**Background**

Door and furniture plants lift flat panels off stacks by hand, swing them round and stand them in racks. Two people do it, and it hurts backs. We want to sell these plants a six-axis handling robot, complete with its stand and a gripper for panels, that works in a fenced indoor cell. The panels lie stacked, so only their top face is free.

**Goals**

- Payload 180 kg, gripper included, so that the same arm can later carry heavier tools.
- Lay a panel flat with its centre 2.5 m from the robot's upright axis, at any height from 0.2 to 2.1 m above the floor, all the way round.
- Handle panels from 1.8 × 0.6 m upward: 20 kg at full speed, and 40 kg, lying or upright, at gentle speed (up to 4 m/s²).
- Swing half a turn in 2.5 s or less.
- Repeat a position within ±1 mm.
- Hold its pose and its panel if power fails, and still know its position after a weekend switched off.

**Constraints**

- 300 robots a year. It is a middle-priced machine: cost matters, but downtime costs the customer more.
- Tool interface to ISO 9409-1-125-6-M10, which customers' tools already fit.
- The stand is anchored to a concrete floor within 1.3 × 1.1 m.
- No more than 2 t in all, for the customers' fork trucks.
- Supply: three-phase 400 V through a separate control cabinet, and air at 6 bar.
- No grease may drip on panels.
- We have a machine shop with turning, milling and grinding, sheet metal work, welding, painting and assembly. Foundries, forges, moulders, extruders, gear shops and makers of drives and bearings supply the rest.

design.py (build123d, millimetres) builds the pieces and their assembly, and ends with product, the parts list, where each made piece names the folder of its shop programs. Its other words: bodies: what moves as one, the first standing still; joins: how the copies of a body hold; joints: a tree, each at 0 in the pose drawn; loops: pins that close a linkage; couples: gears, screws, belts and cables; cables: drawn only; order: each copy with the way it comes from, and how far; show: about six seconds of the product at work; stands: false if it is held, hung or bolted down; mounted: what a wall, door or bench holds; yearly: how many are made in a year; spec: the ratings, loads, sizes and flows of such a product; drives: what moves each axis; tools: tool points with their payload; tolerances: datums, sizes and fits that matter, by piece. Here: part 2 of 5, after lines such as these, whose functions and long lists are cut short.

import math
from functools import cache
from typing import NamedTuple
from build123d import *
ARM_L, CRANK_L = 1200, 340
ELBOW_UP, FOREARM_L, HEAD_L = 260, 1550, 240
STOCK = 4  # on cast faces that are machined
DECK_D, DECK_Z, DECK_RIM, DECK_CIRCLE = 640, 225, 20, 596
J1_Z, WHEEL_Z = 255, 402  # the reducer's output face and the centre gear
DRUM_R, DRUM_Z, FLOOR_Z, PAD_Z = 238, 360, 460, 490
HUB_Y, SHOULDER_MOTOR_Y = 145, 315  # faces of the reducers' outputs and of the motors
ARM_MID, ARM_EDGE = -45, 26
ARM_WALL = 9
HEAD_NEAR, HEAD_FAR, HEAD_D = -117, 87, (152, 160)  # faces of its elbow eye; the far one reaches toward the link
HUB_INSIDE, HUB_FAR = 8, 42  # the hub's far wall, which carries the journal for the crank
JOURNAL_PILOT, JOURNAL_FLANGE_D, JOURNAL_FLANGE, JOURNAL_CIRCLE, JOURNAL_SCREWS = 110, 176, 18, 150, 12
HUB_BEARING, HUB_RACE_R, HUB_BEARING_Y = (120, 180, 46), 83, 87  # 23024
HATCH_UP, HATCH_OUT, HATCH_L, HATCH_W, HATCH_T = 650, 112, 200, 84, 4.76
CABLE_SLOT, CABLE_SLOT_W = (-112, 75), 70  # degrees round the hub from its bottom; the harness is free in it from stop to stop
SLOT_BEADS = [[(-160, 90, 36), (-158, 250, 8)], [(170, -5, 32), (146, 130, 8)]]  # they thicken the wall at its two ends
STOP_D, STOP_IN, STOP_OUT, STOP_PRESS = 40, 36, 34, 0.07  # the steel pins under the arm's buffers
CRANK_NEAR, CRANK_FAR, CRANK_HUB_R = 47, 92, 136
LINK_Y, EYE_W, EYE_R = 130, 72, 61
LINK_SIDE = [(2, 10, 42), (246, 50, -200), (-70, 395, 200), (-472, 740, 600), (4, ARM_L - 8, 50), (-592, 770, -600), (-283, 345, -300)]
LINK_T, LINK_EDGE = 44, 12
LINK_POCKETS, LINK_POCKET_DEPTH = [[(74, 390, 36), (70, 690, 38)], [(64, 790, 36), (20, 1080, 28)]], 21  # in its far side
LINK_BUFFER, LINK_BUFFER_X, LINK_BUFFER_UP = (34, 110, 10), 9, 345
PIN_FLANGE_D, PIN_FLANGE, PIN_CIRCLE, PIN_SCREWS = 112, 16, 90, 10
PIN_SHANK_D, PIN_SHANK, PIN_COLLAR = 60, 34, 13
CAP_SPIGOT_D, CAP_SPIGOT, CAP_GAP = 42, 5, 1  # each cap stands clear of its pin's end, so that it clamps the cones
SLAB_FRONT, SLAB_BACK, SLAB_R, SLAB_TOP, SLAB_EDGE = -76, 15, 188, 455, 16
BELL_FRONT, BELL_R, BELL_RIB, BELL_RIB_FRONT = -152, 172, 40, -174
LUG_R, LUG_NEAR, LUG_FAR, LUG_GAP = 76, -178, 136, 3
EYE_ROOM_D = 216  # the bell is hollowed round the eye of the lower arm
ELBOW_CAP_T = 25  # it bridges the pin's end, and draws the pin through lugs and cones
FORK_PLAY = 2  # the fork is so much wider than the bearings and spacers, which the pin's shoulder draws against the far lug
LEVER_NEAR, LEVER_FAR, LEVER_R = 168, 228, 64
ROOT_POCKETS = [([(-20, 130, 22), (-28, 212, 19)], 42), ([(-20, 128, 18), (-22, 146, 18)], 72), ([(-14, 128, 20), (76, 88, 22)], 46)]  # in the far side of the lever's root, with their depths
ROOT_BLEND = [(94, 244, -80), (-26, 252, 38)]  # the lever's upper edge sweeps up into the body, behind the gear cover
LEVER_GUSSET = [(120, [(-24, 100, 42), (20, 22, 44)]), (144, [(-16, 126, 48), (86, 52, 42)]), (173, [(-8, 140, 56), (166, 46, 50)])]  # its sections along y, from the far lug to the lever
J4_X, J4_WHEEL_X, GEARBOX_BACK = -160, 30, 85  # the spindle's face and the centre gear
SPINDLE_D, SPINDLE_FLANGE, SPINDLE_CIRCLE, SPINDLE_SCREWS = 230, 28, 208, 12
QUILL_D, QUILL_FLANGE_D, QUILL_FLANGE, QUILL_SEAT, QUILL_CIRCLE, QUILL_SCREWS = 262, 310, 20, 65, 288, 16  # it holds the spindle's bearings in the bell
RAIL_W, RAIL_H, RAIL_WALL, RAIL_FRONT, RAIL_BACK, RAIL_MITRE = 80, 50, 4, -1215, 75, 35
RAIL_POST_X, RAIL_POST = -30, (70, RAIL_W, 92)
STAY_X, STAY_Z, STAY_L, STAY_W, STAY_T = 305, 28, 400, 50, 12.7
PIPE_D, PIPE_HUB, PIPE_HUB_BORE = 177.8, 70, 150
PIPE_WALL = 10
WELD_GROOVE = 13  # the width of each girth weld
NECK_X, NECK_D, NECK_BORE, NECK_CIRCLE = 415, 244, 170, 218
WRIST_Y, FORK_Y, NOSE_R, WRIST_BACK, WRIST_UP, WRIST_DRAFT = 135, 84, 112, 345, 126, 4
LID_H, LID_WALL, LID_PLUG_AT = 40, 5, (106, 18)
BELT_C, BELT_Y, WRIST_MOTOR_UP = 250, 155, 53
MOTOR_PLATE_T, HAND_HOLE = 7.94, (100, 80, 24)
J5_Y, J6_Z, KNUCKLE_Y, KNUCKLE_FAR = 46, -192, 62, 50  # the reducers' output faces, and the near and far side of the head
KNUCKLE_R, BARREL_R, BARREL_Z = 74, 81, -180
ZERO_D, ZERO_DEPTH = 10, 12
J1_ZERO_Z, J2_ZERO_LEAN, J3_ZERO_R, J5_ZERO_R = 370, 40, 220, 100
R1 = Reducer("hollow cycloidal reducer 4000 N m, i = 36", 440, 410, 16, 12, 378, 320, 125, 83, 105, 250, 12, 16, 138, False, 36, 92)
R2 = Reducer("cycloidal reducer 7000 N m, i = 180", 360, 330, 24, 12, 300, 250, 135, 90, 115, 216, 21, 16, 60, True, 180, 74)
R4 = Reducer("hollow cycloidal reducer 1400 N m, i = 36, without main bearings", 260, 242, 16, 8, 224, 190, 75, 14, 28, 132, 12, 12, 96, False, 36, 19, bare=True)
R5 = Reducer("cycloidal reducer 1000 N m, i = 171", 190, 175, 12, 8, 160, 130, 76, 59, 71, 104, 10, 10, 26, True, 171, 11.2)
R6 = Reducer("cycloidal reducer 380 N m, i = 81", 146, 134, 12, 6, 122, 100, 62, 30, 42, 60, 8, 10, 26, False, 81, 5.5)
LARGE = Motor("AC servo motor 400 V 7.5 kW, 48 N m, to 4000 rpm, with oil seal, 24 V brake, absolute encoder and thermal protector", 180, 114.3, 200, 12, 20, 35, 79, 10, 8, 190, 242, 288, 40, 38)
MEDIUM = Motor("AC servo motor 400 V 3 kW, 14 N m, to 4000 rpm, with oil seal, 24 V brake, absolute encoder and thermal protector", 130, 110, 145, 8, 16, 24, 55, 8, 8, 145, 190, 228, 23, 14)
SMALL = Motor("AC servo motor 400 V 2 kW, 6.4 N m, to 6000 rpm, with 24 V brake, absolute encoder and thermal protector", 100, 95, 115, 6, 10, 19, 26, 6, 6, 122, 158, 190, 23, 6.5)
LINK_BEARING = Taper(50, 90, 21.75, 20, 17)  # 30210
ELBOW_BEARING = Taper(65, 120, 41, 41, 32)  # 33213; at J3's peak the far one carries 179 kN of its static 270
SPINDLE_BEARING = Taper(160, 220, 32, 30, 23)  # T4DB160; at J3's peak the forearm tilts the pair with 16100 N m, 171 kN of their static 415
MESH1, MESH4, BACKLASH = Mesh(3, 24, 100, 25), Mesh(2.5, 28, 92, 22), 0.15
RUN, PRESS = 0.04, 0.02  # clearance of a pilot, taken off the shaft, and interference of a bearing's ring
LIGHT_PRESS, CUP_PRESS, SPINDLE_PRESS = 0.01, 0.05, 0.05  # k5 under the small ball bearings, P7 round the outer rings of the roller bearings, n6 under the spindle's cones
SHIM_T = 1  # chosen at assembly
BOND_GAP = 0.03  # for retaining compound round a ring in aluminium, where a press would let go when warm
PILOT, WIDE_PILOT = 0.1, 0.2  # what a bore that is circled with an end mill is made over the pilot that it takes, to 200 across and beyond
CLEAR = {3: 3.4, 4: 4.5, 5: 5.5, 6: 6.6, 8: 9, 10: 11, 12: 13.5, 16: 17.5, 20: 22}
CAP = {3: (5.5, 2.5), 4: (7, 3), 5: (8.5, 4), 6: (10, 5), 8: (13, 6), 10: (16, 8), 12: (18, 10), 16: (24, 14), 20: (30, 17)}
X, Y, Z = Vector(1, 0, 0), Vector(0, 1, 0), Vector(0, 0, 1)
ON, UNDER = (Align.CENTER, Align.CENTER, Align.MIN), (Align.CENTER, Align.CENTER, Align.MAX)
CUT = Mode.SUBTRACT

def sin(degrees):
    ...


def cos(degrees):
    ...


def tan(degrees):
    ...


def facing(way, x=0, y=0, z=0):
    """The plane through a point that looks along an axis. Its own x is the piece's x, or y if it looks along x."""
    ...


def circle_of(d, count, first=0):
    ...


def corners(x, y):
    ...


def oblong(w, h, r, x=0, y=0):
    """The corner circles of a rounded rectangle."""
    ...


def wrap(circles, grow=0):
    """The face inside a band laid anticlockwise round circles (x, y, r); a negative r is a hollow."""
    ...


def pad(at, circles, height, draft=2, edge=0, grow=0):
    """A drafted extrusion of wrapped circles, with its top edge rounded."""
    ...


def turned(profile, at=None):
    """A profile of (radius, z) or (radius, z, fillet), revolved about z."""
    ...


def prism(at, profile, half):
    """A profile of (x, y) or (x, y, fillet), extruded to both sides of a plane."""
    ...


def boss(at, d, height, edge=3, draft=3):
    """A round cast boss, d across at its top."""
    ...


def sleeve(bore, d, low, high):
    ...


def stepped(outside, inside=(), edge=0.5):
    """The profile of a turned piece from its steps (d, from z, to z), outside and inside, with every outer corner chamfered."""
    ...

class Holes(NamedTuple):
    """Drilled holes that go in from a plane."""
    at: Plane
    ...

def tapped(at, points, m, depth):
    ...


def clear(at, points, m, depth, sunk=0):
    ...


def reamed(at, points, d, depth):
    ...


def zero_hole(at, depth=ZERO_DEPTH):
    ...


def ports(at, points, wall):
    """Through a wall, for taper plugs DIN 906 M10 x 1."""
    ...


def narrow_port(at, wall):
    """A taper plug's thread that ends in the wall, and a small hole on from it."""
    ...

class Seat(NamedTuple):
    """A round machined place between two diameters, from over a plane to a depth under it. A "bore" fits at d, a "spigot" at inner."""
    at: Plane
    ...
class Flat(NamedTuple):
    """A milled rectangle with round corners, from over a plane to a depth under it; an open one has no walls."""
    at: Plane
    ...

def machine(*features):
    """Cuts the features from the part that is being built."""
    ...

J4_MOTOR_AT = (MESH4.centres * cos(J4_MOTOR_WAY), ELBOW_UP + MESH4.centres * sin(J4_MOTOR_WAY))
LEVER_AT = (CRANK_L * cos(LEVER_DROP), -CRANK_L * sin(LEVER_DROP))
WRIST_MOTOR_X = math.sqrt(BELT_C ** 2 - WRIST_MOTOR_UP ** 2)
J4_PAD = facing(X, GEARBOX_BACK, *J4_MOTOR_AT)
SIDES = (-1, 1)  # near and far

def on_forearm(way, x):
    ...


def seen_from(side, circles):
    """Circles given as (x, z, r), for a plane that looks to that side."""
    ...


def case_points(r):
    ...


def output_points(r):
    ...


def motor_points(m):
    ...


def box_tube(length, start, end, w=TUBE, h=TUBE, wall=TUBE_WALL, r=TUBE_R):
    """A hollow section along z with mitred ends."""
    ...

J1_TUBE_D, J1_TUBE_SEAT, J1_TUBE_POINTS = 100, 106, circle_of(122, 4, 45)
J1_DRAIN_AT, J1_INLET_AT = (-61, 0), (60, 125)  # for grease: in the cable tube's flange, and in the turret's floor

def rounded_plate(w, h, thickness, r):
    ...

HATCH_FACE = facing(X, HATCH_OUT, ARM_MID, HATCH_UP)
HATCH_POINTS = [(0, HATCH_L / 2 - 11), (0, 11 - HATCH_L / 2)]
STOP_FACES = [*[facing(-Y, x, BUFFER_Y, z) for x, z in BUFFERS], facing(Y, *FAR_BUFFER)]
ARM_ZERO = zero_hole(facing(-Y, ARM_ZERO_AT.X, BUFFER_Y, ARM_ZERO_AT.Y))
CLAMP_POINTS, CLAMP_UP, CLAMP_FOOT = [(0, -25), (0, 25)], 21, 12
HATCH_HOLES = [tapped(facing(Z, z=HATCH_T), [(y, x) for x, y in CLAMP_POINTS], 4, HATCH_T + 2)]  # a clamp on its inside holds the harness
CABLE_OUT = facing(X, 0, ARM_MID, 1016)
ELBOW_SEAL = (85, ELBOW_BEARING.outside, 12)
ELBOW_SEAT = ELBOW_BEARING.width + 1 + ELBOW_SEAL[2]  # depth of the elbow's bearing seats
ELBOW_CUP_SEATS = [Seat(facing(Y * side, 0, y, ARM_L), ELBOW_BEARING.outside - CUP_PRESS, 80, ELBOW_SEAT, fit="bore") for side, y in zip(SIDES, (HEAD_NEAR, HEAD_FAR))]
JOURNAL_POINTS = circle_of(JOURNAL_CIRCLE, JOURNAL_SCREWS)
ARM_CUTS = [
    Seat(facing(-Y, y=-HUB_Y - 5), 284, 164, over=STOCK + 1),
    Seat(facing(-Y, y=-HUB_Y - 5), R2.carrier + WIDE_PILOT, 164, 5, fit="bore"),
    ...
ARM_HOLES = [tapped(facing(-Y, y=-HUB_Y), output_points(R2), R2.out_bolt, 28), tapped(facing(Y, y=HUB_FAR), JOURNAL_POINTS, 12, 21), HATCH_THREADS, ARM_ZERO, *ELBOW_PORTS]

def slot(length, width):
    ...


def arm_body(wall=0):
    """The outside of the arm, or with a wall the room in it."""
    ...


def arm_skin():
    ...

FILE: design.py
@cache
def arm_rooms():
    """The hollow with its four openings, and the cored bore of the eye"""
    first, last = ((195 * sin(a), -195 * cos(a), 30) for a in CABLE_SLOT)
    eye = ELBOW_BEARING.outside / 2 - 6
    with BuildPart() as room:
        add(arm_body(ARM_WALL))
        add(pad(facing(Y, y=-200), seen_from(1, oblong(300, 300, 130, 0, ARM_L + 72)), 400, 0), mode=CUT)  # metal round the eye
        add(boss(facing(Y, y=-150), R2.out_circle + 36, 46, 0, 12), mode=CUT)  # and for the output screws
        add([boss(at.reverse(), STOP_D + 24, STOP_IN + 8, 0, 8) for at in STOP_FACES] + [boss(ARM_ZERO.at.reverse(), 28, 22, 0)], mode=CUT)  # and for the pins
        add(boss(facing(-Y, y=HUB_FAR), JOURNAL_FLANGE_D + 10, HUB_FAR - HUB_INSIDE, 0, 78), mode=CUT)  # and for the journal
        add([pad(facing(Y, y=-HUB_Y), seen_from(1, bead), HUB_Y + HUB_FAR, 0) for bead in SLOT_BEADS], mode=CUT)
        add(pad(HATCH_FACE.offset(-22), slot(HATCH_L + 10, HATCH_W + 10), 30, 0), mode=CUT)  # and round the hatch and the cable exit
        add(pad(CABLE_OUT.offset(77), slot(186, 108), 30, 0), mode=CUT)
        add(turned([(0, -190), (86, -190), (89, -100), (52, 0), (50, 80), (0, 80)], facing(Y)))
        add([pad(facing(Y * side, y=ARM_MID), seen_from(side, [first, (-180, -180, 30), (180, -180, 30), last]), CABLE_SLOT_W / 2, 2, 22) for side in SIDES])
        add(pad(HATCH_FACE.offset(-60), slot(HATCH_L - 44, HATCH_W - 20), 120, 0))
        add(pad(CABLE_OUT.offset(40), slot(160, 84), 120, 0))
    return [room.part, turned([(0, -160), (eye - 3, -160), (eye, ARM_MID), (eye - 4, 130), (0, 130)], facing(Y, z=ARM_L))]


def make_lower_arm():
    with BuildPart() as arm:
        add(arm_skin())
        add(arm_rooms(), mode=CUT)
        machine(*ARM_CUTS, *ELBOW_CUP_SEATS, *ARM_HOLES)
    return arm.part


def make_arm_hatch():
    with BuildPart() as hatch:
        with BuildSketch():
            SlotOverall(HATCH_L, HATCH_W, rotation=90)
            with Locations(HATCH_POINTS):
                Circle(CLEAR[6] / 2, mode=CUT)
        extrude(amount=HATCH_T)
        machine(*HATCH_HOLES)
    return hatch.part


PIN_POINTS = [(0, -13), (0, 13)]
CRANK_PIN_FACE, LEVER_PIN_FACE = facing(Y, CRANK_L, CRANK_FAR), facing(-Y, LEVER_AT[0], LEVER_NEAR, LEVER_AT[1])
PIN_FLANGE_POINTS = circle_of(PIN_CIRCLE, PIN_SCREWS, 90)


def pin_seats(at):
    """The recess for a link pin's flange, and the bore for its shank"""
    return [Seat(at, PIN_FLANGE_D + 2, 0, PIN_FLANGE), Seat(at.offset(-PIN_FLANGE), PIN_SHANK_D, 0, PIN_SHANK + 1 - PIN_FLANGE, fit="bore")]


def pin_threads(at, thickness):
    """For the flange's screws, and from behind for two that jack the pin out."""
    return [tapped(at.offset(-PIN_FLANGE), PIN_FLANGE_POINTS, 10, 18), tapped(at.offset(-thickness).reverse(), PIN_POINTS, 10, thickness - PIN_SHANK + 3)]


CRANK_CUTS = [
    Seat(facing(Y, y=HUB_Y + 5), 290, 130, over=STOCK + 1),
    Seat(facing(Y, y=HUB_Y + 5), R2.carrier + WIDE_PILOT, 130, 5, fit="bore"),
    Seat(facing(-Y, y=CRANK_NEAR), JOURNAL_FLANGE_D + 6, 130, JOURNAL_FLANGE + 10),
    *pin_seats(CRANK_PIN_FACE),
]
HUB_SEAT = Seat(facing(Y, y=HUB_Y), HUB_BEARING[1] - CUP_PRESS, 130, HUB_Y - HUB_BEARING_Y, fit="bore")
CRANK_HOLES = [tapped(facing(Y, y=HUB_Y), output_points(R2), R2.out_bolt, 28), *pin_threads(CRANK_PIN_FACE, CRANK_FAR - CRANK_NEAR)]
CRANK_ZERO = zero_hole(facing(Y, J3_ZERO_R, CRANK_FAR - 3))


@cache
def crank_skin():
    web = [(0, 0, CRANK_HUB_R + 10), (CRANK_L, 0, 66), (290, 185, -110), (150, 105, 40)]
    with BuildPart() as skin:
        add(pad(facing(Y, y=CRANK_NEAR), seen_from(1, web), CRANK_FAR - CRANK_NEAR - 3, 3, 6))
        add(boss(facing(Y, y=CRANK_NEAR), 2 * CRANK_HUB_R - 2, HUB_Y + 5 + STOCK - CRANK_NEAR, 0, 1.5))
        add(boss(facing(-Y, y=160), HUB_BEARING[1] - 18, 120, 0, 2), mode=CUT)
    return skin.part


def make_crank():
    with BuildPart() as crank:
        add(crank_skin())
        machine(*CRANK_CUTS, HUB_SEAT, *CRANK_HOLES, CRANK_ZERO)
    return crank.part


LINK_SEAT = PIN_COLLAR + LINK_BEARING.width - (LINK_Y - EYE_W / 2 - CRANK_FAR)  # depth of the bearing seats
LINK_CUP_SEATS = [[Seat(facing(Y * side, 0, side * EYE_W / 2, z), LINK_BEARING.outside - CUP_PRESS, 50, LINK_SEAT, fit="bore") for side in SIDES] for z in (0, ARM_L)]
LINK_CUTS = [Seat(seat.at, 2 * EYE_R + 10, 60, over=STOCK + 1) for eye in LINK_CUP_SEATS for seat in eye]
LINK_BUFFER_SEAT = Flat(facing(Y, LINK_BUFFER_X - 12, 22, LINK_BUFFER_UP), 24, LINK_BUFFER[1] + 40, 42)
LINK_PORT_WAY = 30  # a grease inlet and a vent stand so many degrees from the crown of each eye
LINK_PORTS = [narrow_port(Plane((0, 0, z), Y, crown.rotate(Axis.Y, side * LINK_PORT_WAY)).offset(EYE_R + 1), 23) for z, crown in ((0, -Z), (ARM_L, Z)) for side in SIDES]
LINK_HOLES = [holes for port in LINK_PORTS for holes in port]


@cache
def link_skin():
    half = EYE_W / 2 + STOCK
    with BuildPart() as skin:
        add([pad(facing(Y * side), seen_from(side, LINK_SIDE), LINK_T / 2, 3, LINK_EDGE) for side in SIDES])
        add([pad(facing(-Y, y=LINK_T / 2), pocket, LINK_POCKET_DEPTH, 8, 6) for pocket in LINK_POCKETS], mode=CUT)
        seat = oblong(40, LINK_BUFFER[1] + 16, 8, LINK_BUFFER_X - STOCK + 20, LINK_BUFFER_UP)
        add([pad(facing(Y * side), seen_from(side, seat), LINK_BUFFER[0] / 2 + 1) for side in SIDES])
        for z in (0, ARM_L):
            eye = Plane((0, 0, z), Z if z else -Z, Y)
            add(turned([(0, -half), (EYE_R - 1, -half), (EYE_R + 1, 0), (EYE_R - 1, half), (0, half)], eye))
            add(turned([(0, -half - 1), (41, -half - 1), (39, 0), (41, half + 1), (0, half + 1)], eye), mode=CUT)
    return skin.part


def make_link():
    with BuildPart() as link:
        add(link_skin())
        machine(*LINK_CUTS, *sum(LINK_CUP_SEATS, []), LINK_BUFFER_SEAT, *LINK_HOLES)
    return link.part


def make_link_buffer():
    """Meets the crank's hub before the parallelogram is stretched flat."""
    return rounded_plate(*LINK_BUFFER, 6)


# ---------------------------------------------------------------- elbow housing
# Lugs and body are one form: seen along the forearm (y, z, r), and from the side (x, z, r)
SLAB = [(0, ELBOW_UP, SLAB_R), (-128, 236, 86), (-326, 80, -150), (-156, -100, 20), (120, -100, 20), (290, 40, -150)]
SLAB_SIDE = [(0, 0, LUG_R), (SLAB_BACK + STOCK + 130, 178, -130), (SLAB_BACK + STOCK - 20, 520, 20), (SLAB_FRONT + 8, 520, 20), (SLAB_FRONT - 394, 130, -400)]
SLAB_EAR, SLAB_EAR_SIDE = [(-106, 520, 18), (-108, 290, 38)], [(-38, 436, 48), (-32, 350, 42)]
FORK_NEAR, FORK_FAR = HEAD_NEAR - LUG_GAP - FORK_PLAY, HEAD_FAR + LUG_GAP
ELBOW_PIN_D = 80  # in the near lug
LUG_BORES = [Seat(facing(-Y, y=LUG_NEAR), ELBOW_PIN_D, 30, FORK_NEAR - LUG_NEAR + 1, fit="bore"), Seat(facing(Y, y=LUG_FAR), ELBOW_BEARING.bore, 20, LUG_FAR - FORK_FAR + 1, fit="bore")]
GEARBOX_CIRCLE, GEARBOX_SEAT_D, COVER_DOWEL_D, COVER_DOWEL_L = 304, 334, 8, 24
GEARBOX_POINTS, COVER_DOWEL_POINTS = circle_of(GEARBOX_CIRCLE, 8, -120)[:7], circle_of(GEARBOX_CIRCLE, 2, 82.5)
RAIL_POINTS = [(-20, 0), (20, 0)]
STAY_POINTS = [(-13, 0), (13, 0)]
STAY_Y = (LEVER_NEAR + LEVER_FAR) / 2
OUTLET_X, OUTLET_AT = 52, (-150, 122)
QUILL_POINTS = circle_of(QUILL_CIRCLE, QUILL_SCREWS, 180 / QUILL_SCREWS)
QUILL_THREADS = tapped(on_forearm(-1, J4_X + QUILL_SEAT), QUILL_POINTS, 10, 24)
RAIL_THREADS = tapped(facing(Z, RAIL_POST_X, 0, SLAB_TOP), RAIL_POINTS, 12, 28)
BELL_THREAD = tapped(facing(-Y, BELL_RIB_FRONT + 16, -BELL_R - 11, ELBOW_UP), [(0, 0)], 10, 14.5)._replace(depth=17)  # for the gauge that zeroes the fourth axis
BELL_ZERO = zero_hole(BELL_THREAD.at.shift_origin(BELL_THREAD.at.origin + X * 24))
STAY_THREADS = tapped(facing(Z, STAY_X, STAY_Y, STAY_Z), STAY_POINTS, 8, 16)
COVER_DOWEL_HOLES = reamed(on_forearm(1, SLAB_BACK), COVER_DOWEL_POINTS, COVER_DOWEL_D, COVER_DOWEL_L / 2 + 1)  # they set the centres of the J4 gears
HOUSING_BORES = [
    Seat(QUILL_THREADS.at, QUILL_FLANGE_D + 3, QUILL_D - 12, over=J4_X + QUILL_SEAT - BELL_FRONT + 1),
    Seat(QUILL_THREADS.at, QUILL_D + WIDE_PILOT, QUILL_D - 38, 44, fit="bore"),
]
HOUSING_CUTS = [
    Seat(on_forearm(1, SLAB_BACK), GEARBOX_SEAT_D, 236, over=STOCK + 1),
    Flat(facing(X, SLAB_BACK, *J4_MOTOR_AT), 152, 152, over=STOCK + 4),
    Seat(facing(X, OUTLET_X, *OUTLET_AT), 54, over=STOCK + 1),
    *[Flat(facing(-Z, 0, y - side * 12, 46), 130, 24, over=92) for side, y in zip(SIDES, (FORK_NEAR, FORK_FAR))],
    Seat(facing(-Y, y=LUG_NEAR), 146, 40, over=STOCK + 2),
    *[Seat(holes.at, 26, over=6) for holes in (BELL_THREAD, BELL_ZERO)],
    *pin_seats(LEVER_PIN_FACE),
    Seat(facing(Y, y=LUG_FAR), 84, 40, over=STOCK + 4),
    Flat(RAIL_THREADS.at, 130, 110, over=STOCK + 4),
    Flat(STAY_THREADS.at, 76, 60, over=24),
]
HOUSING_HOLES = [QUILL_THREADS, RAIL_THREADS, BELL_THREAD, BELL_ZERO, STAY_THREADS, *pin_threads(LEVER_PIN_FACE, LEVER_FAR - LEVER_NEAR),
                 tapped(on_forearm(1, SLAB_BACK), GEARBOX_POINTS, 8, 18), COVER_DOWEL_HOLES, tapped(facing(X, OUTLET_X), [OUTLET_AT], 16, 22)]


def two_views(front, side, edge):
    """What lies within an outline seen along the forearm, drafted from the parting, and one seen from the side."""
    with BuildPart() as body:
        add([pad(facing(X * way), seen_from(-way, front), 100, 2) for way in SIDES])
        add(pad(facing(-Y, y=250), side, 500, 0), mode=Mode.INTERSECT)
        drafted = [face for face in body.faces() if 0.03 < abs(face.normal_at().X) < 0.04]
        fillet([e for e in body.edges() if sum(e in face.edges() for face in drafted) == 1], edge)
    return body.part


@cache
def housing_skin():
    lever = [(-6, 140, 62), (0, -272, -300), (*LEVER_AT, LEVER_R), (STAY_X + 16, STAY_Z - 14, 18), (STAY_X - 20, STAY_Z + 54, -50), *ROOT_BLEND]
    crown = oblong(96, 80, 16, 0, SLAB_TOP + STOCK + 2 - 40)
    near, far = FORK_NEAR - 14, FORK_FAR + 14
    bell = turned([(0, 50), (BELL_R + 8, 50), (BELL_R + 6, 112, 90), (BELL_R - 9, -BELL_FRONT), (0, -BELL_FRONT)], on_forearm(-1, 0))
    with BuildPart() as skin:
        add(two_views(SLAB, SLAB_SIDE, SLAB_EDGE))
        loft([facing(-Y, y=y) * wrap(section) for y, section in LEVER_GUSSET])  # it leads the link's pull to the elbow pin
        add(prism(Plane.YZ, [(near, -120), (far, -120), (far, 98, 12), (near, 98, 12)], 120), mode=CUT)  # the fork, for the eye of the lower arm
        add(boss(on_forearm(1, SLAB_BACK + STOCK), GEARBOX_SEAT_D + 8, 60, 0, -2), mode=CUT)  # the back is flat for the gear cover, and down to the fork
        add(prism(Plane.YZ.offset(SLAB_BACK + STOCK + 40), [(near, 0), (far, 0), (far, ELBOW_UP), (near, ELBOW_UP)], 40), mode=CUT)
        add(two_views(SLAB_EAR, SLAB_EAR_SIDE, 8))
        add([pad(facing(X), crown, SLAB_BACK + STOCK - 1, 1.5), pad(facing(-X), seen_from(1, crown), -SLAB_FRONT - 6, 1.5, 5)])
        add(bell - boss(facing(Y, y=near), EYE_ROOM_D, far - near, 0, 0))
        add(pad(on_forearm(-1, SLAB_FRONT + 20), oblong(28, BELL_RIB, 10, -BELL_R - 1), SLAB_FRONT + 20 - BELL_RIB_FRONT, 1.5, 5))
        add(boss(facing(-Y, y=LUG_NEAR + 20), 134, 20 + STOCK, 0, 8))
        add(boss(facing(X, 0, *OUTLET_AT), 46, OUTLET_X + STOCK, 0, 2))
        add([boss(facing(Y * -side, y=y + side * 15), 74, 15 + STOCK, 0, 55) for side, y in zip(SIDES, (FORK_NEAR, FORK_FAR))])  # their cones lead the spacers in
        add(pad(facing(Y, y=LEVER_NEAR + 3), seen_from(1, lever), LEVER_FAR - LEVER_NEAR - 3, 2, 10))
        add(pad(facing(Y, y=far + 16), seen_from(1, [(-24, 128, 44), (-30, 226, 42)]), LEVER_FAR - far - 24, 2, 24))  # the lever's root
        add([pad(facing(-Y, y=LEVER_FAR), pocket, depth, 4) for pocket, depth in ROOT_POCKETS], mode=CUT)
    return skin.part


@cache
def housing_rooms():
    seat, bore, mouth = -J4_X - QUILL_SEAT + STOCK, QUILL_D / 2 - STOCK, QUILL_FLANGE_D / 2 - STOCK
    groove = turned([(0, 16), (SLAB_R - 22, 16), (SLAB_R - 16, 22), (SLAB_R - 16, 50), (SLAB_R - 22, 56), (0, 56)], on_forearm(-1, 0)) - boss(facing(Y, y=-200), 256, 400, 0, 0)
    groove -= pad(RAIL_THREADS.at.reverse(), oblong(100, 44, 8), RAIL_THREADS.depth + 14, 0, 6)  # metal under the rail's threads
    return [groove + turned([(0, -60), (bore - 4, -60), (bore - 1, 0), (bore, seat), (mouth, seat), (mouth + 1, -BELL_FRONT), (mouth - 2, 210), (0, 210)], on_forearm(-1, 0)),
            turned([(0, -230), (28, -229), (28, 169), (0, 170)], facing(Y))]


def make_elbow_housing():
    with BuildPart() as housing:
        add(housing_skin())
        add(housing_rooms(), mode=CUT)
        machine(*HOUSING_BORES, *HOUSING_CUTS, *LUG_BORES, *HOUSING_HOLES)
    return housing.part


GEARBOX_RIM, J4_TUBE_D = 16, 60
ELBOW_BOX_AT, ELBOW_BOX, ELBOW_BOX_POINTS = (-20, 350), (110, 60, 70), [(-65, -20), (65, 20)]
GEARBOX_SCREW_HOLES = clear(on_forearm(1, SLAB_BACK + GEARBOX_RIM), GEARBOX_POINTS, 8, GEARBOX_RIM, 1)
ELBOW_BOX_THREADS = tapped(facing(X, GEARBOX_BACK, *ELBOW_BOX_AT), ELBOW_BOX_POINTS, 6, 14)
GEARBOX_CUTS = [
    Flat(facing(-X, SLAB_BACK, -25, ELBOW_UP), 400, 350, over=STOCK + 1, open=True),
    Flat(facing(X, GEARBOX_BACK, -40, ELBOW_UP), 370, 290, over=STOCK + 1, open=True),
    Seat(J4_PAD, MEDIUM.pilot + PILOT, 70, 8, fit="bore"),
    Seat(on_forearm(1, GEARBOX_BACK), 80, 40, 9, fit="bore"),
]
J4_PORTS = ports(on_forearm(1, GEARBOX_BACK), [(85, 55), (20, -108)], 27)  # grease inlet and drain
GEARBOX_HOLES = [GEARBOX_SCREW_HOLES, ELBOW_BOX_THREADS, tapped(J4_PAD, motor_points(MEDIUM), MEDIUM.bolt, 18), J4_PORTS,
                 reamed(on_forearm(-1, SLAB_BACK), seen_from(1, COVER_DOWEL_POINTS), COVER_DOWEL_D, GEARBOX_RIM + 2)]


@cache
def gearbox_skin():
    low = SLAB_BACK - STOCK
    rim, top = GEARBOX_RIM + STOCK, GEARBOX_BACK + STOCK - low
    with BuildPart() as skin:
        add(turned([(0, 0), (164, 0), (163, rim, 2), (140, rim, 3), (137, top, 10), (0, top)], on_forearm(1, low)))
        add(pad(facing(X, low, *J4_MOTOR_AT), oblong(142, 142, 26), top, 1.5))
    return skin.part


@cache
def gearbox_room():
    low = SLAB_BACK - STOCK
    with BuildPart() as room:
        add(turned([(0, -30), (123, -30), (126, 0), (124, 47, 4), (76, 47), (70, 54), (34, 54), (32, 98), (0, 98)], on_forearm(1, low)))
        add(turned([(0, -30), (42, -30), (45, 0), (42, 98), (0, 98)], facing(X, low, *J4_MOTOR_AT)))
    return room.part


def make_j4_gear_cover():
    with BuildPart() as cover:
        add(gearbox_skin())
        add(gearbox_room(), mode=CUT)
        machine(*GEARBOX_CUTS, *GEARBOX_HOLES)
    return cover.part


RAIL_POST_HOLES = [clear(facing(Z, z=RAIL_POST[2]), RAIL_POINTS, 12, RAIL_POST[2])]


def make_rail_post():
    with BuildPart() as post:
        Box(*RAIL_POST, align=ON)
        machine(*RAIL_POST_HOLES)
    return post.part


# The rail is drawn along z from its front end, with its underside to +x.
RAIL_CUT = (RAIL_BACK - RAIL_FRONT, RAIL_MITRE, -RAIL_MITRE, RAIL_H, RAIL_W, RAIL_WALL, 2 * RAIL_WALL)
RAIL_CLAMP_X = (-1180, -570, 50)
RAIL_BOLTS = [(0, RAIL_FRONT - RAIL_POST_X - x) for x, _ in RAIL_POINTS]
RAIL_HOLES = [
    tapped(facing(-X, -RAIL_H / 2), [(y, RAIL_FRONT - x) for x in RAIL_CLAMP_X for _, y in CLAMP_POINTS], 4, RAIL_WALL + 2),
    Holes(facing(-X, -RAIL_H / 2), RAIL_BOLTS, 22, RAIL_WALL + 1),  # for the key
    clear(facing(X, RAIL_H / 2), [(y, -z) for y, z in RAIL_BOLTS], 12, RAIL_WALL),
]


def make_conduit_rail():
    with BuildPart() as rail:
        add(box_tube(*RAIL_CUT))
        machine(*RAIL_HOLES)
    return rail.part


STAY_CLAMP_Y = -80 - STAY_Y
STAY_HOLES = [tapped(facing(Z, 0, STAY_CLAMP_Y, STAY_T), CLAMP_POINTS, 4, 6)]


def make_harness_stay():
    with BuildPart() as stay:
        with BuildSketch():
            with Locations((0, 20 - STAY_L / 2)):
                RectangleRounded(STAY_W, STAY_L, 8)
            with Locations(STAY_POINTS):
                Circle(CLEAR[8] / 2, mode=CUT)
        extrude(amount=STAY_T)
        machine(*STAY_HOLES)
    return stay.part


# ---------------------------------------------------------------- forearm: a pipe welded between two turned flanges
# Each hub is bevelled down to a spigot that backs the root, so that the weld fills the whole wall; it is dressed flush, and not drawn
# It is welded turning on a mandrel, which keeps the flanges square and allows for the shrinkage.
# Its faces and pilots are ground last, in one holding; it goes out for stress relief before that, which is not listed
PIPE_L = FOREARM_L - NECK_X + J4_X - 2 * PIPE_HUB
PIPE_SPIGOT, PIPE_FLANGE, ROOT_D = PIPE_D - 2 * PIPE_WALL - 0.6, 22, SPINDLE_D + 14
NOSE_SPIGOT_D = NECK_BORE - RUN - PILOT
WELD_END = [(PIPE_D, 54, PIPE_HUB - WELD_GROOVE), (PIPE_SPIGOT, PIPE_HUB + 0.3, PIPE_HUB + 10)]
ROOT_PROFILE = stepped([(ROOT_D, -4, PIPE_FLANGE), (PIPE_D + 6, PIPE_FLANGE, 30), *WELD_END], [(SPINDLE_D, -4, 0), (J4_TUBE_D + 2, 0, 16), (PIPE_HUB_BORE, 16, PIPE_HUB + 10)], 1)
NOSE_PROFILE = stepped([(NOSE_SPIGOT_D, -6, 0), (NECK_D, 0, PIPE_FLANGE), (PIPE_D + 18, PIPE_FLANGE, 30), *WELD_END], [(PIPE_HUB_BORE, -6, PIPE_HUB + 10)], 1)
J4_TUBE_POINTS, ROOT_POINTS, NECK_POINTS = circle_of(80, 4, 45), circle_of(SPINDLE_CIRCLE, SPINDLE_SCREWS), circle_of(NECK_CIRCLE, 12, 15)
ROOT_HOLES = [clear(facing(-Z), ROOT_POINTS, 10, PIPE_FLANGE), tapped(facing(-Z), J4_TUBE_POINTS, 5, 8)]
ROOT_ZERO = zero_hole(facing(-X, -ROOT_D / 2, 0, PIPE_FLANGE / 2), 8)
NOSE_HOLES = [clear(facing(-Z), NECK_POINTS, 10, PIPE_FLANGE)]


def make_forearm_pipe():
    with BuildPart() as pipe:
        with BuildSketch():
            Circle(PIPE_D / 2)
            Circle(PIPE_D / 2 - PIPE_WALL, mode=CUT)
        extrude(amount=PIPE_L)
    return pipe.part


def make_forearm_root():
    return drilled(ROOT_PROFILE, [*ROOT_HOLES, ROOT_ZERO])


def make_forearm_nose():
    return drilled(NOSE_PROFILE, NOSE_HOLES)


# ---------------------------------------------------------------- wrist: J5 is driven on the far side, J6 on the near side
WRIST_SIDE = [(0, 0, NOSE_R), (WRIST_BACK - 60, 60 - WRIST_UP, 60), (WRIST_BACK - 60, WRIST_UP - 60, 60)]

LID_POINTS = [(62, 100), (62, -100), (152, 104), (152, -104), (WRIST_BACK - 14, 0)]
PLATE_POINTS = corners(63, 28)
WRIST_POCKET, WRIST_POCKET_DEPTH = [(70, -72, 12), (138, -76, 12), (190, 0, -70), (138, 76, 12), (70, 72, 12), (0, 0, -76)], 34  # in the near cheek, under its cover
TRUNNION_BEARING, TRUNNION_Y = (100, 125, 13), 105


def wrist_motor_face(side):
    return facing(Y * side, WRIST_MOTOR_X, side * WRIST_Y, side * WRIST_MOTOR_UP)


WRIST_CUTS = [
    *[cut for side in SIDES for cut in (
        Flat(facing(Y * side, 116, side * WRIST_Y), 480, 276, over=STOCK + 1, open=True),
        Flat(wrist_motor_face(side), SMALL.square + 8, SMALL.square + 4, 24))],
    Seat(facing(X, NECK_X), NECK_D + 6, NECK_BORE - 14, over=STOCK + 2),
]
WRIST_BORES = [
    Seat(facing(Y, y=J5_Y + R5.low), R5.flange + 2, R5.body - 12, over=WRIST_Y + 1 - J5_Y - R5.low),
    Seat(facing(Y, y=J5_Y + R5.low), R5.body + PILOT, R5.body - 38, J5_Y + R5.low - FORK_Y + 1, fit="bore"),
    Seat(facing(-Y, y=-WRIST_Y), TRUNNION_BEARING[1] + PILOT, 88, WRIST_Y - TRUNNION_Y, fit="bore"),
    Seat(facing(-Y, y=-TRUNNION_Y), 120, 82, TRUNNION_Y - FORK_Y + 1, fit="bore"),
    Seat(facing(X, NECK_X), NECK_BORE, 132, 8, fit="bore"),
]
WRIST_HOLES = [
    *[holes for side in SIDES for holes in (tapped(facing(Y * side, y=side * WRIST_Y), LID_POINTS, 5, 12), tapped(wrist_motor_face(side), PLATE_POINTS, 6, 18))],
    tapped(facing(Y, y=J5_Y + R5.low), case_points(R5), R5.bolt, 24),
    tapped(facing(X, NECK_X), NECK_POINTS, 10, 31),
    zero_hole(facing(-Y, -J5_ZERO_R, -WRIST_Y), WRIST_Y - FORK_Y + 2),
]


@cache
def wrist_skin():
    with BuildPart() as skin:
        add([pad(facing(Y * side), WRIST_SIDE, WRIST_Y + STOCK, WRIST_DRAFT, grow=(WRIST_Y + STOCK) * tan(WRIST_DRAFT)) for side in SIDES])
        add(pad(facing(Y, y=-WRIST_Y - STOCK), WRIST_POCKET, WRIST_POCKET_DEPTH + STOCK, 6), mode=CUT)
        add(turned([(0, 290), (118, 290), (118, 335), (107, 360), (107, 368), (NECK_D / 2, 382), (NECK_D / 2, NECK_X + 2.5), (0, NECK_X + 11)], Plane((0, 0, 0), Z, X)))
    return skin.part


@cache
def wrist_rooms():
    """The gap of the fork with its two cored bores, and the motors' room"""
    bore, seat, mouth = R5.body / 2 - STOCK, J5_Y + R5.low + STOCK, R5.flange / 2 - STOCK
    with BuildPart() as gap:
        add([pad(facing(Y * side), [(-150, 170, 10), (-150, -170, 10), (204, -170, 10), (165, 0, -40), (204, 170, 10)], FORK_Y, 1.5) for side in SIDES])
        add(turned([(0, -180), (53, -180), (56, -80), (bore, 80), (bore, seat), (mouth, seat), (mouth - 2, 180), (0, 180)], facing(Y)))
    with BuildPart() as room:
        inside = [(165, 0, 30), (208, -98, 14), (290, -68, 46), (290, 68, 46), (208, 98, 14)]
        for side in SIDES:
            add(pad(facing(Y * side), inside, WRIST_Y - 15, 3, grow=6))
            add(pad(wrist_motor_face(side).offset(-30), oblong(96, 94, 14), 70, 2))
            add(pad(facing(Y * side, WRIST_MOTOR_X + 26, side * (WRIST_Y - 30), -side * WRIST_MOTOR_UP), oblong(*HAND_HOLE), 70, 2))  # to the other motor's plugs
        add(turned([(0, 280), (NECK_BORE / 2 - STOCK, 280), (NECK_BORE / 2 - STOCK, 470), (0, 485)], Plane((0, 0, 0), Z, X)))
    return [gap.part, room.part]


def make_wrist_body():
    with BuildPart() as wrist:
        add(wrist_skin())
        add(wrist_rooms(), mode=CUT)
        machine(*WRIST_CUTS, *WRIST_BORES, *WRIST_HOLES)
    return wrist.part


LID_HOLES = clear(facing(Z, z=LID_H), LID_POINTS, 5, LID_H, LID_H - 20)
LID_PORT = ports(facing(Z, z=LID_H), [LID_PLUG_AT], 2 * LID_WALL)  # to look at the belt
LID_CUTS = [Flat(facing(-Z, 116), 480, 276, over=STOCK + 1, open=True)]


@cache
def lid_skin():
    return pad(facing(Z, z=1 - STOCK), WRIST_SIDE, LID_H + STOCK - 1, 3, 18)


@cache
def lid_room():
    with BuildPart() as room:
        add(pad(facing(Z, z=-STOCK), WRIST_SIDE, LID_H - LID_WALL + STOCK, 3, 13, grow=-LID_WALL))
        for x, y in LID_POINTS:
            out = Vector(0, y).normalized() if y else X
            add(pad(Plane((x, y, LID_H), out, -Z), [(0, 0, 11), (20, 0, 14)], LID_H + STOCK + 1), mode=CUT)
        add(boss(facing(-Z, *LID_PLUG_AT, LID_H), 22, 2 * LID_WALL, 2), mode=CUT)
    return room.part


def make_wrist_cover():
    with BuildPart() as cover:
        add(lid_skin())
        add(lid_room(), mode=CUT)
        machine(*LID_CUTS, LID_HOLES, LID_PORT)
    return cover.part


TRUNNION_POINTS, TRUNNION_SPIGOT = circle_of(76, 6), 52
J6_BEARING, J6_BEARING_Z = (25, 62, 17), -95  # 6305, open to the grease
RETAINER_D, RETAINER_T = 94, 3.04  # the ring that holds it in
RETAINER_THREADS = tapped(facing(-Z, z=J6_BEARING_Z - J6_BEARING[2]), circle_of(78, 4, 45), 5, 11)
J6_FLOOR = facing(-Z, z=J6_Z + R6.length + 3)
J6_CASE_THREADS = tapped(facing(-Z, z=J6_Z + R6.high), case_points(R6), R6.bolt, 15)
HEAD_J5_ZERO, HEAD_J6_ZERO = zero_hole(facing(-Y, 0, -68, -J5_ZERO_R)), zero_hole(facing(-X, -BARREL_R, 0, -140), 10)
HEAD_PORTS = [ports(facing(-X, -KNUCKLE_R, -10), [(0, 0)], 51), *[ports(facing(X * side, side * BARREL_R, 0, -121), [(0, 0)], 34) for side in SIDES]]  # grease: to the mitre gears, and from under the bearing
HEAD_CUTS = [
    Seat(facing(-Z, z=BARREL_Z), 2 * BARREL_R + 10, 110, over=STOCK + 2),
    Seat(facing(-Z, z=BARREL_Z), R6.flange + 2, 100, J6_Z + R6.high - BARREL_Z),
    Seat(J6_CASE_THREADS.at, R6.body + PILOT, 30, R6.length - R6.high + 3, fit="bore"),
    Seat(J6_FLOOR, RETAINER_D + 2, 30, RETAINER_THREADS.at.origin.Z - J6_FLOOR.origin.Z),
    Seat(RETAINER_THREADS.at, J6_BEARING[1] + BOND_GAP, 12, J6_BEARING[2], fit="bore"),
    Seat(facing(Y, y=KNUCKLE_FAR), 2 * KNUCKLE_R + 16, over=STOCK + 12),
    Seat(facing(Y, y=KNUCKLE_FAR), R5.carrier + PILOT, 0, KNUCKLE_FAR - J5_Y, fit="bore"),
    Seat(facing(-Y, y=-KNUCKLE_Y), 2 * KNUCKLE_R + 16, 30, over=STOCK + 4),
    Seat(facing(-Y, y=-KNUCKLE_Y), TRUNNION_SPIGOT, 12, 46, fit="bore"),
    Seat(HEAD_J5_ZERO.at, 22, over=14),
]
# The J5 output screws engage 30 mm, under a relief for their plain shanks: the aluminium strips at 77 kN, and at their 50 kN the joint holds 3900 N m
HEAD_HOLES = [J6_CASE_THREADS, tapped(facing(Y, y=J5_Y), output_points(R5), R5.out_bolt, 37.5), clear(facing(Y, y=J5_Y), output_points(R5), R5.out_bolt, 4),
              tapped(facing(-Y, y=-KNUCKLE_Y), TRUNNION_POINTS, 8, 20), HEAD_J5_ZERO]


@cache
def head_skin():
    near, far, low = KNUCKLE_Y + STOCK - 1, KNUCKLE_FAR + STOCK - 1, BARREL_Z - STOCK + 1
    with BuildPart() as skin:
        add(turned([(0, -near), (KNUCKLE_R - 1.5, -near, 4), (KNUCKLE_R, 0), (KNUCKLE_R - 1.5, far, 4), (0, far)], Plane((0, 0, 0), Z, Y)))
        add(turned([(0, low - 4), (BARREL_R, low), (BARREL_R, -108, 20), (60, -82, 14), (51, -20), (0, -20)]))
    return skin.part


@cache
def head_room():
    with BuildPart() as room:
        add(turned([(0, -240), (57, -230), (57, J6_Z + R6.length - 1, 3), (24.5, J6_Z + R6.length - 1), (24.5, -36), (27, -28), (27, 30, 10), (0, 31)]))
        add(turned([(0, 0), (23, 0), (21, 100), (0, 100)], Plane((0, 0, 0), Z, -Y)))
    return room.part


def make_wrist_head():
    with BuildPart() as head:
        add(head_skin())
        add(head_room(), mode=CUT)
        machine(*HEAD_CUTS, *HEAD_HOLES, *HEAD_PORTS, HEAD_J6_ZERO, RETAINER_THREADS)
    return head.part


# ---------------------------------------------------------------- motor covers
COVER_WALL, COVER_DRAFT, COVER_PLAY = 3, 1, 0.6  # the play is what the draft leaves at the top edge of the motor's flange
COVER_PAD_W, COVER_PAD_PLAY = 12, 0.4  # seats with half the draft behind the screws
VENT_W, VENT_PITCH, VENT_BAR, VENT_WAYS = 8, 14, 12, (-X, -Y)  # air rises past the motor's frame through slots in two sides


def flange_outline(m):
    """A motor's square flange, with its corners cut off just outside the screws."""
    half = m.square / 2 - 8
    short = (m.circle / 2 + CAP[m.bolt][0] / 2 - 6) * math.sqrt(2) - half
    return [(x * cos(a) - y * sin(a), x * sin(a) + y * cos(a), 8) for a in range(0, 360, 90) for x, y in ((half, short), (short, half))]


def socket_heights(m):
    """Of the power socket on the brake, and of the encoder's socket."""
    return (m.stator + m.brake) / 2, (m.brake + m.encoder) / 2


def cover_screw_holes(m, out):
    return [(facing(X * side, side * (m.square / 2 + out), 0, m.flange / 2), [(-m.square / 4, 0), (m.square / 4, 0)]) for side in SIDES]


def cover_play(m, z):
    return COVER_PLAY + (m.flange - z) * tan(COVER_DRAFT)


def cover_holes(m):
    out = COVER_WALL + cover_play(m, m.flange / 2 - 5)  # under the rim of a screw's head
    plugs = [Holes(facing(-Y, 0, -m.square / 2 - out, z), [(0, 0)], d, 10) for z, d in zip(socket_heights(m), (m.plug + 7, 24))]
    return plugs + [clear(at, points, 5, COVER_WALL) for at, points in cover_screw_holes(m, out)]


def cover_form(m, wall):
    """The outside of a motor cover, or with no wall its inside."""
    with BuildPart() as form:
        add(pad(facing(Z, z=1 if wall else 0), flange_outline(m), m.encoder + 10 + wall - bool(wall), COVER_DRAFT, 2 + wall, grow=wall + cover_play(m, 0)))
        if not wall:
            with Locations([at.location * Pos(point) * Rot(-at.z_dir.X * COVER_DRAFT / 2, 0, 0) for at, points in cover_screw_holes(m, COVER_PAD_PLAY) for point in points]):
                Box(COVER_PAD_W, m.stator, COVER_WALL, align=ON, mode=CUT)
    return form.part


def vent_field(m, way):
    """The plane that looks in at the stator from outside the cover, the number of slots in a row, and the length of both rows."""
    return Plane(way * (m.square / 2 + 6) + Z * (m.flange + m.stator) / 2, way.cross(Z), -way), m.square // 21, m.stator - m.flange - VENT_BAR


def cover_vents(m, way):
    at, count, length = vent_field(m, way)
    vent = pad(Plane.XY, slot((length - VENT_BAR) / 2, VENT_W), 11, 3)
    return [at.location * place * vent for place in GridLocations(VENT_PITCH, (length + VENT_BAR) / 2, count, 2).local_locations]


def motor_cover(m):
    with BuildPart() as cover:
        add(cover_form(m, COVER_WALL))
        add(cover_form(m, 0), mode=CUT)
        add([vent for way in VENT_WAYS for vent in cover_vents(m, way)], mode=CUT)
        machine(*cover_holes(m))
    return cover.part


def make_large_motor_cover():
    return motor_cover(LARGE)


def make_j4_motor_cover():
    return motor_cover(MEDIUM)


# ---------------------------------------------------------------- turned pieces of the joints
MOTOR_SHOULDER = 10  # from a motor's face to the shoulder of its shaft
FLANGE_H, FLANGE_HUB, FLANGE_RECESS = SHOULDER_MOTOR_Y - HUB_Y - R2.high, 296, R2.length - R2.high + 4
FLANGE_RIM = FLANGE_RECESS + 10
FLANGE_PROFILE = stepped([(R2.flange, 0, FLANGE_RIM), (FLANGE_HUB, FLANGE_RIM, FLANGE_H)], [(R2.body, 0, FLANGE_RECESS), (LARGE.pilot, FLANGE_RECESS, FLANGE_H)], 1)
GAUGE_UP, GAUGE, GAUGE_POINTS, GAUGE_PARK = 135, (60, 70, 105), [(-16, -15), (16, -15)], [(0, 15)]
GREASE_PORTS = Holes(facing(Z, z=FLANGE_H), [(-122, 0), (122, 0)], 10.5, FLANGE_H - FLANGE_RECESS + 2, 12, 16, pitch=1.5)
FLANGE_HOLES = [clear(facing(Z, z=FLANGE_RIM), case_points(R2), R2.bolt, FLANGE_RIM, 11), tapped(facing(Z, z=FLANGE_H), motor_points(LARGE), LARGE.bolt, 18),
                tapped(facing(Z, 0, GAUGE_UP, FLANGE_H), GAUGE_POINTS, 8, 18), GREASE_PORTS]
GAUGE_HOLES = [clear(facing(Z, z=GAUGE[2]), GAUGE_POINTS, 8, GAUGE[2], GAUGE[2] - 45), Holes(facing(Z, z=GAUGE[2]), GAUGE_PARK, ZERO_D + 0.5, 80)]


def drilled(profile, holes):
    with BuildPart() as part:
        add(turned(profile))
        machine(*holes)
    return part.part


def make_motor_flange():
    return drilled(FLANGE_PROFILE, FLANGE_HOLES)


def make_gauge_block():
    """The zeroing pin is parked in its upper hole while the axis is jogged."""
    with BuildPart() as block:
        Box(*GAUGE, align=ON)
        machine(*GAUGE_HOLES)
    return block.part


# Cable tubes through the hollow reducers
J1_TUBE_L, J4_TUBE_L = FLOOR_Z + 12 - DECK_Z, GEARBOX_BACK + 8 - J4_X
J1_TUBE_PROFILE = stepped([(146, -8, 0), (J1_TUBE_SEAT - PILOT, 0, 20), (J1_TUBE_D, 20, J1_TUBE_L)], [(J1_TUBE_D - 12, -8, J1_TUBE_L)], 1.5)
J4_TUBE_PROFILE = stepped([(J4_TUBE_D + 2 - PILOT, -6, 0), (94, 0, 6), (J4_TUBE_D, 6, J4_TUBE_L)], [(J4_TUBE_D - 10, -6, J4_TUBE_L)], 1.5)
J1_DRAIN = ports(facing(-Z, z=-8), [J1_DRAIN_AT], 8)
J1_TUBE_HOLES = [clear(facing(-Z, z=-8), J1_TUBE_POINTS, 6, 8), J1_DRAIN]
J4_TUBE_HOLES = [clear(facing(-Z), J4_TUBE_POINTS, 5, 6)]


def make_j1_cable_tube():
    return drilled(J1_TUBE_PROFILE, J1_TUBE_HOLES)


def make_j4_cable_tube():
    return drilled(J4_TUBE_PROFILE, J4_TUBE_HOLES)


# Rubber discs for the cables: (x, y, diameter) of each
HOLDER_T, HOLDER_SQUEEZE, NOSE_HOLDER_Z, GUIDE_D = 10, 1.5, 50, 60
TRUNKS = {"power": (0, -3, 28), "signal": (0, 20, 16), "air in": (0, -23, 10)}
WRIST_LEADS = {(5, 0): (8, 30, 12), (5, 1): (-24, 24, 8), (6, 0): (-8, -30, 12), (6, 1): (24, -24, 8)}


def make_j1_cable_holder():
    """One in each mouth of the tube keeps the trunks off the steel, and leaves them free to turn and slide."""
    return sleeve(GUIDE_D, J1_TUBE_D - 12 + HOLDER_SQUEEZE, 0, HOLDER_T)


def make_wrist_cable_holder():
    """It grips the leads, so that their twist stays off the plugs."""
    with BuildPart() as disc:  # it is slit to each hole with a knife when it is fitted
        with BuildSketch():
            Circle((PIPE_HUB_BORE + HOLDER_SQUEEZE) / 2)
            for x, y, d in WRIST_LEADS.values():
                with Locations((x, y)):
                    Circle(d / 2 - 0.25, mode=CUT)
        extrude(amount=HOLDER_T)
    return disc.part


# Spur stages of J1 and J4
# After hardening, a gear shop hones the flanks from the ground bore to ISO 1328 grade 6; that step is not listed
PINION_HUB, KEYWAY_DEPTH = 58, 3.3  # DIN 6885
J1_PINION_L, J4_PINION_L = PAD_Z - MOTOR_SHOULDER - WHEEL_Z + 2, GEARBOX_BACK - MOTOR_SHOULDER - J4_WHEEL_X + 2


def wheel_holes(mesh, r):
    return clear(facing(Z, z=mesh.width), circle_of(r.bore + 16, 6), 8, mesh.width)


def toothed(module, teeth):
    """The face of a spur gear with 20 degree involute teeth, the first on x."""
    pitch, involute = module * teeth / 2, lambda a: math.degrees(math.tan(a) - a)
    base, root, tip = pitch * cos(20), pitch - 1.25 * module, pitch + module
    radii = [max(base, root) + (tip - max(base, root)) * k / 4 for k in range(5)]
    halves = [90 / teeth - math.degrees(BACKLASH / 2 / pitch) + involute(math.radians(20)) - involute(math.acos(base / r)) for r in radii]
    point = lambda r, k, a: Vector(r * cos(360 * k / teeth + a), r * sin(360 * k / teeth + a))
    edges = []
    for k in range(teeth):
        left, right = ([point(r, k, side * a) for r, a in zip(radii, halves)] for side in SIDES)
        floor = [right[0], *[point(root, k, halves[0]), point(root, k + 1, -halves[0])] * (base > root), point(radii[0], k + 1, -halves[0])]
        edges += [Edge.make_spline(left), Edge.make_three_point_arc(left[-1], point(tip, k, 0), right[-1]), Edge.make_spline(right[::-1]), *map(Edge.make_line, floor, floor[1:])]
    return Face(Wire(edges))


def centre_gear(mesh, r):
    with BuildPart() as gear:
        extrude(toothed(mesh.module, mesh.wheel), mesh.width, dir=Z)
        Cylinder(r.bore / 2 - 5, mesh.width, align=ON, mode=CUT)
        machine(wheel_holes(mesh, r))
    return gear.part


def pinion(mesh, m, length):
    with BuildPart() as gear:
        extrude(toothed(mesh.module, mesh.pinion), mesh.width + 4, dir=Z)
        Cylinder(PINION_HUB / 2, length, align=ON)
        Cylinder(m.shaft / 2, length, align=ON, mode=CUT)
        Box(m.shaft / 2 + KEYWAY_DEPTH, m.key, length, align=(Align.MIN, Align.CENTER, Align.MIN), mode=CUT)
    return gear.part


def make_j1_centre_gear():
    return centre_gear(MESH1, R1)


def make_j4_centre_gear():
    return centre_gear(MESH4, R4)


def make_j1_pinion():
    return pinion(MESH1, LARGE, J1_PINION_L)


def make_j4_pinion():
    return pinion(MESH4, MEDIUM, J4_PINION_L)


# Pivots of the link and the elbow. The pins go in chilled, and are then tight in their cones and bores.
# Each cap clamps the cones on a sleeve, which is ground to the length that gives their preload
LINK_MID = LINK_Y - CRANK_FAR
PIN_END = 2 * LINK_MID - PIN_COLLAR
# At J3's peak and the flattest angle the link pulls with 122 kN, 6600 N m at the pin's flange; its screws keep it shut to 8100 N m, and the shank takes the shear
LINK_PIN_PROFILE = stepped([(PIN_SHANK_D + PRESS, -PIN_SHANK, -PIN_FLANGE), (PIN_FLANGE_D, -PIN_FLANGE, 0), (70, 0, PIN_COLLAR), (LINK_BEARING.bore + PRESS, PIN_COLLAR, PIN_END - CAP_GAP)], edge=1)
CAP_RECESS = Seat(facing(Z, z=PIN_END - CAP_GAP), CAP_SPIGOT_D, 0, CAP_SPIGOT, fit="bore")
LINK_PIN_HOLES = [clear(facing(Z), PIN_FLANGE_POINTS, 10, PIN_FLANGE, 10), tapped(CAP_RECESS.at.offset(-CAP_SPIGOT), PIN_POINTS, 10, 20)]
LINK_CAP_PROFILE = stepped([(CAP_SPIGOT_D - RUN, -CAP_SPIGOT, 0), (70, 0, 12), (104, 12, 18)], edge=1)
LINK_CAP_HOLES = [clear(facing(Z, z=18), PIN_POINTS, 10, 18 + CAP_SPIGOT, 6)]
LINK_SLEEVE_L, ELBOW_SLEEVE_L = PIN_END - PIN_COLLAR - 2 * LINK_BEARING.cone, HEAD_FAR - HEAD_NEAR - 2 * ELBOW_SEAT
SPACER_L = LUG_GAP + ELBOW_SEAT - ELBOW_BEARING.width
ELBOW_PIN_STEP, ELBOW_PIN_END, ELBOW_CAP_POINTS = FORK_NEAR + FORK_PLAY, LUG_FAR - CAP_GAP, circle_of(38, 4, 45)
ELBOW_PIN_HOLES = [tapped(facing(Z, z=ELBOW_PIN_END), ELBOW_CAP_POINTS, 12, 26)]
ELBOW_CAP_PROFILE, ELBOW_CAP_HOLES = stepped([(80, 0, ELBOW_CAP_T)], edge=1), [clear(facing(Z, z=ELBOW_CAP_T), ELBOW_CAP_POINTS, 12, ELBOW_CAP_T)]
ELBOW_SPACER_PROFILE = stepped([(ELBOW_SEAL[0], 0, SPACER_L)], [(ELBOW_BEARING.bore + 0.1, 0, SPACER_L)], 1)
ELBOW_PIN_PROFILE = stepped([(132, LUG_NEAR - 8, LUG_NEAR - 1), (ELBOW_PIN_D + PRESS, LUG_NEAR - 1, ELBOW_PIN_STEP), (ELBOW_BEARING.bore + PRESS, ELBOW_PIN_STEP, ELBOW_PIN_END - 6),
                             (ELBOW_BEARING.bore - 3, ELBOW_PIN_END - 2, ELBOW_PIN_END)], edge=1)  # its tapered nose follows a dummy shaft through spacers, cones and sleeve
LINK_SLEEVE_PROFILE = stepped([(LINK_BEARING.bore + 12, 0, LINK_SLEEVE_L)], [(LINK_BEARING.bore + 0.2, 0, LINK_SLEEVE_L)])
ELBOW_SLEEVE_PROFILE = stepped([(ELBOW_BEARING.bore + 12, 0, ELBOW_SLEEVE_L)], [(ELBOW_BEARING.bore + 0.2, 0, ELBOW_SLEEVE_L)])


def make_link_pin():
    return drilled(LINK_PIN_PROFILE, [CAP_RECESS, *LINK_PIN_HOLES])


def make_link_cap():
    return drilled(LINK_CAP_PROFILE, LINK_CAP_HOLES)


def make_link_sleeve():
    return turned(LINK_SLEEVE_PROFILE)


def make_elbow_pin():
    return drilled(ELBOW_PIN_PROFILE, ELBOW_PIN_HOLES)


def make_elbow_cap():
    return drilled(ELBOW_CAP_PROFILE, ELBOW_CAP_HOLES)


def make_elbow_spacer():
    return turned(ELBOW_SPACER_PROFILE)


def make_elbow_sleeve():
    return turned(ELBOW_SLEEVE_PROFILE)


# The crank's hub runs on a journal of the lower arm, close to the plane of the link. So the link's pull closes through the arm, and stays off reducers and cheeks.
# The reducers set both hubs along the axis; the inner ring, whose load stands still, slides on the journal
JOURNAL_END, JOURNAL_BORE = HUB_BEARING_Y + HUB_BEARING[2], 76
JOURNAL_HOLES = clear(facing(-Z, z=HUB_FAR), JOURNAL_POINTS, 12, JOURNAL_FLANGE)
JOURNAL_PROFILE = stepped([(JOURNAL_PILOT - RUN, HUB_FAR - 8, HUB_FAR), (JOURNAL_FLANGE_D, HUB_FAR, HUB_FAR + JOURNAL_FLANGE), (HUB_BEARING[0] + 10, HUB_FAR + JOURNAL_FLANGE, HUB_BEARING_Y - 2),
                           (HUB_BEARING[0] - RUN, HUB_BEARING_Y - 2, JOURNAL_END)], [(JOURNAL_BORE, HUB_FAR - 8, JOURNAL_END)], 1)


def make_hub_journal():
    return drilled(JOURNAL_PROFILE, [JOURNAL_HOLES])


# The forearm's spindle runs back to back in two tapered roller bearings, and the reducer behind it gives only the torque.
# The carrier clamps the cones through a shim, which sets their preload. z runs back from the spindle's face
SPINDLE_SEAL, SPINDLE_SEAL_Z, QUILL_FRONT, QUILL_NOSE_D, QUILL_SHOULDER = (SPINDLE_D, 260, 15), 8, 6, 270, 6
FRONT_CUP_Z = SPINDLE_FLANGE + SPINDLE_BEARING.width
REAR_CUP_Z = FRONT_CUP_Z + QUILL_SHOULDER
SPINDLE_L = REAR_CUP_Z + SPINDLE_BEARING.width + SHIM_T
QUILL_END = SPINDLE_L + R4.low
SPINDLE_HOLES = [clear(facing(-Z), output_points(R4), R4.out_bolt, SPINDLE_L, 18), tapped(facing(-Z), ROOT_POINTS, 10, 20.5)._replace(depth=23)]
J4_CASE_THREADS = tapped(facing(Z, z=QUILL_END), case_points(R4), R4.bolt, 18)
QUILL_HOLES = [clear(facing(-Z, z=QUILL_SEAT - QUILL_FLANGE), QUILL_POINTS, 10, QUILL_FLANGE), J4_CASE_THREADS]
SPINDLE_PROFILE = stepped([(SPINDLE_D - RUN, 0, SPINDLE_FLANGE), (SPINDLE_BEARING.bore + SPINDLE_PRESS, SPINDLE_FLANGE, SPINDLE_L), (R4.bore - RUN, SPINDLE_L, SPINDLE_L + 6)],
                          [(R4.bore, 0, SPINDLE_L - 12), (R4.bore - 16, SPINDLE_L - 12, SPINDLE_L + 6)], 1)
QUILL_FACE, QUILL_SEAL_END, QUILL_BORE = QUILL_SEAT - QUILL_FLANGE, SPINDLE_SEAL_Z + SPINDLE_SEAL[2], SPINDLE_BEARING.outside - CUP_PRESS
QUILL_PROFILE = stepped([(QUILL_NOSE_D, QUILL_FRONT, QUILL_FACE), (QUILL_FLANGE_D, QUILL_FACE, QUILL_SEAT), (QUILL_D - RUN, QUILL_SEAT, QUILL_END)],
                        [(SPINDLE_SEAL[1], QUILL_FRONT, QUILL_SEAL_END), (SPINDLE_D + 8, QUILL_SEAL_END, SPINDLE_FLANGE + 4), (QUILL_BORE, SPINDLE_FLANGE + 4, FRONT_CUP_Z),
                         (SPINDLE_BEARING.outside - 14, FRONT_CUP_Z, REAR_CUP_Z), (QUILL_BORE, REAR_CUP_Z, SPINDLE_L), (R4.body, SPINDLE_L, QUILL_END)])


def make_j4_spindle():
    return drilled(SPINDLE_PROFILE, SPINDLE_HOLES)


def make_j4_quill():
    return drilled(QUILL_PROFILE, QUILL_HOLES)


# Stop pins; a puller takes them out by their threads
STOP_PIN_PROFILE, STOP_PIN_THREAD = stepped([(STOP_D + STOP_PRESS, -STOP_IN, STOP_OUT)], edge=1), tapped(facing(Z, z=STOP_OUT), [(0, 0)], 16, 18)


def make_stop_pin():
    return drilled(STOP_PIN_PROFILE, [STOP_PIN_THREAD])


# Inside the wrist; z runs outward from the wrist's centre
BALL_6004, SHAFT_SEAL, SLEEVE_SEAL, J5_CAP_H = (20, 42, 12), (20, 35, 7), (25, 35, 7), 27
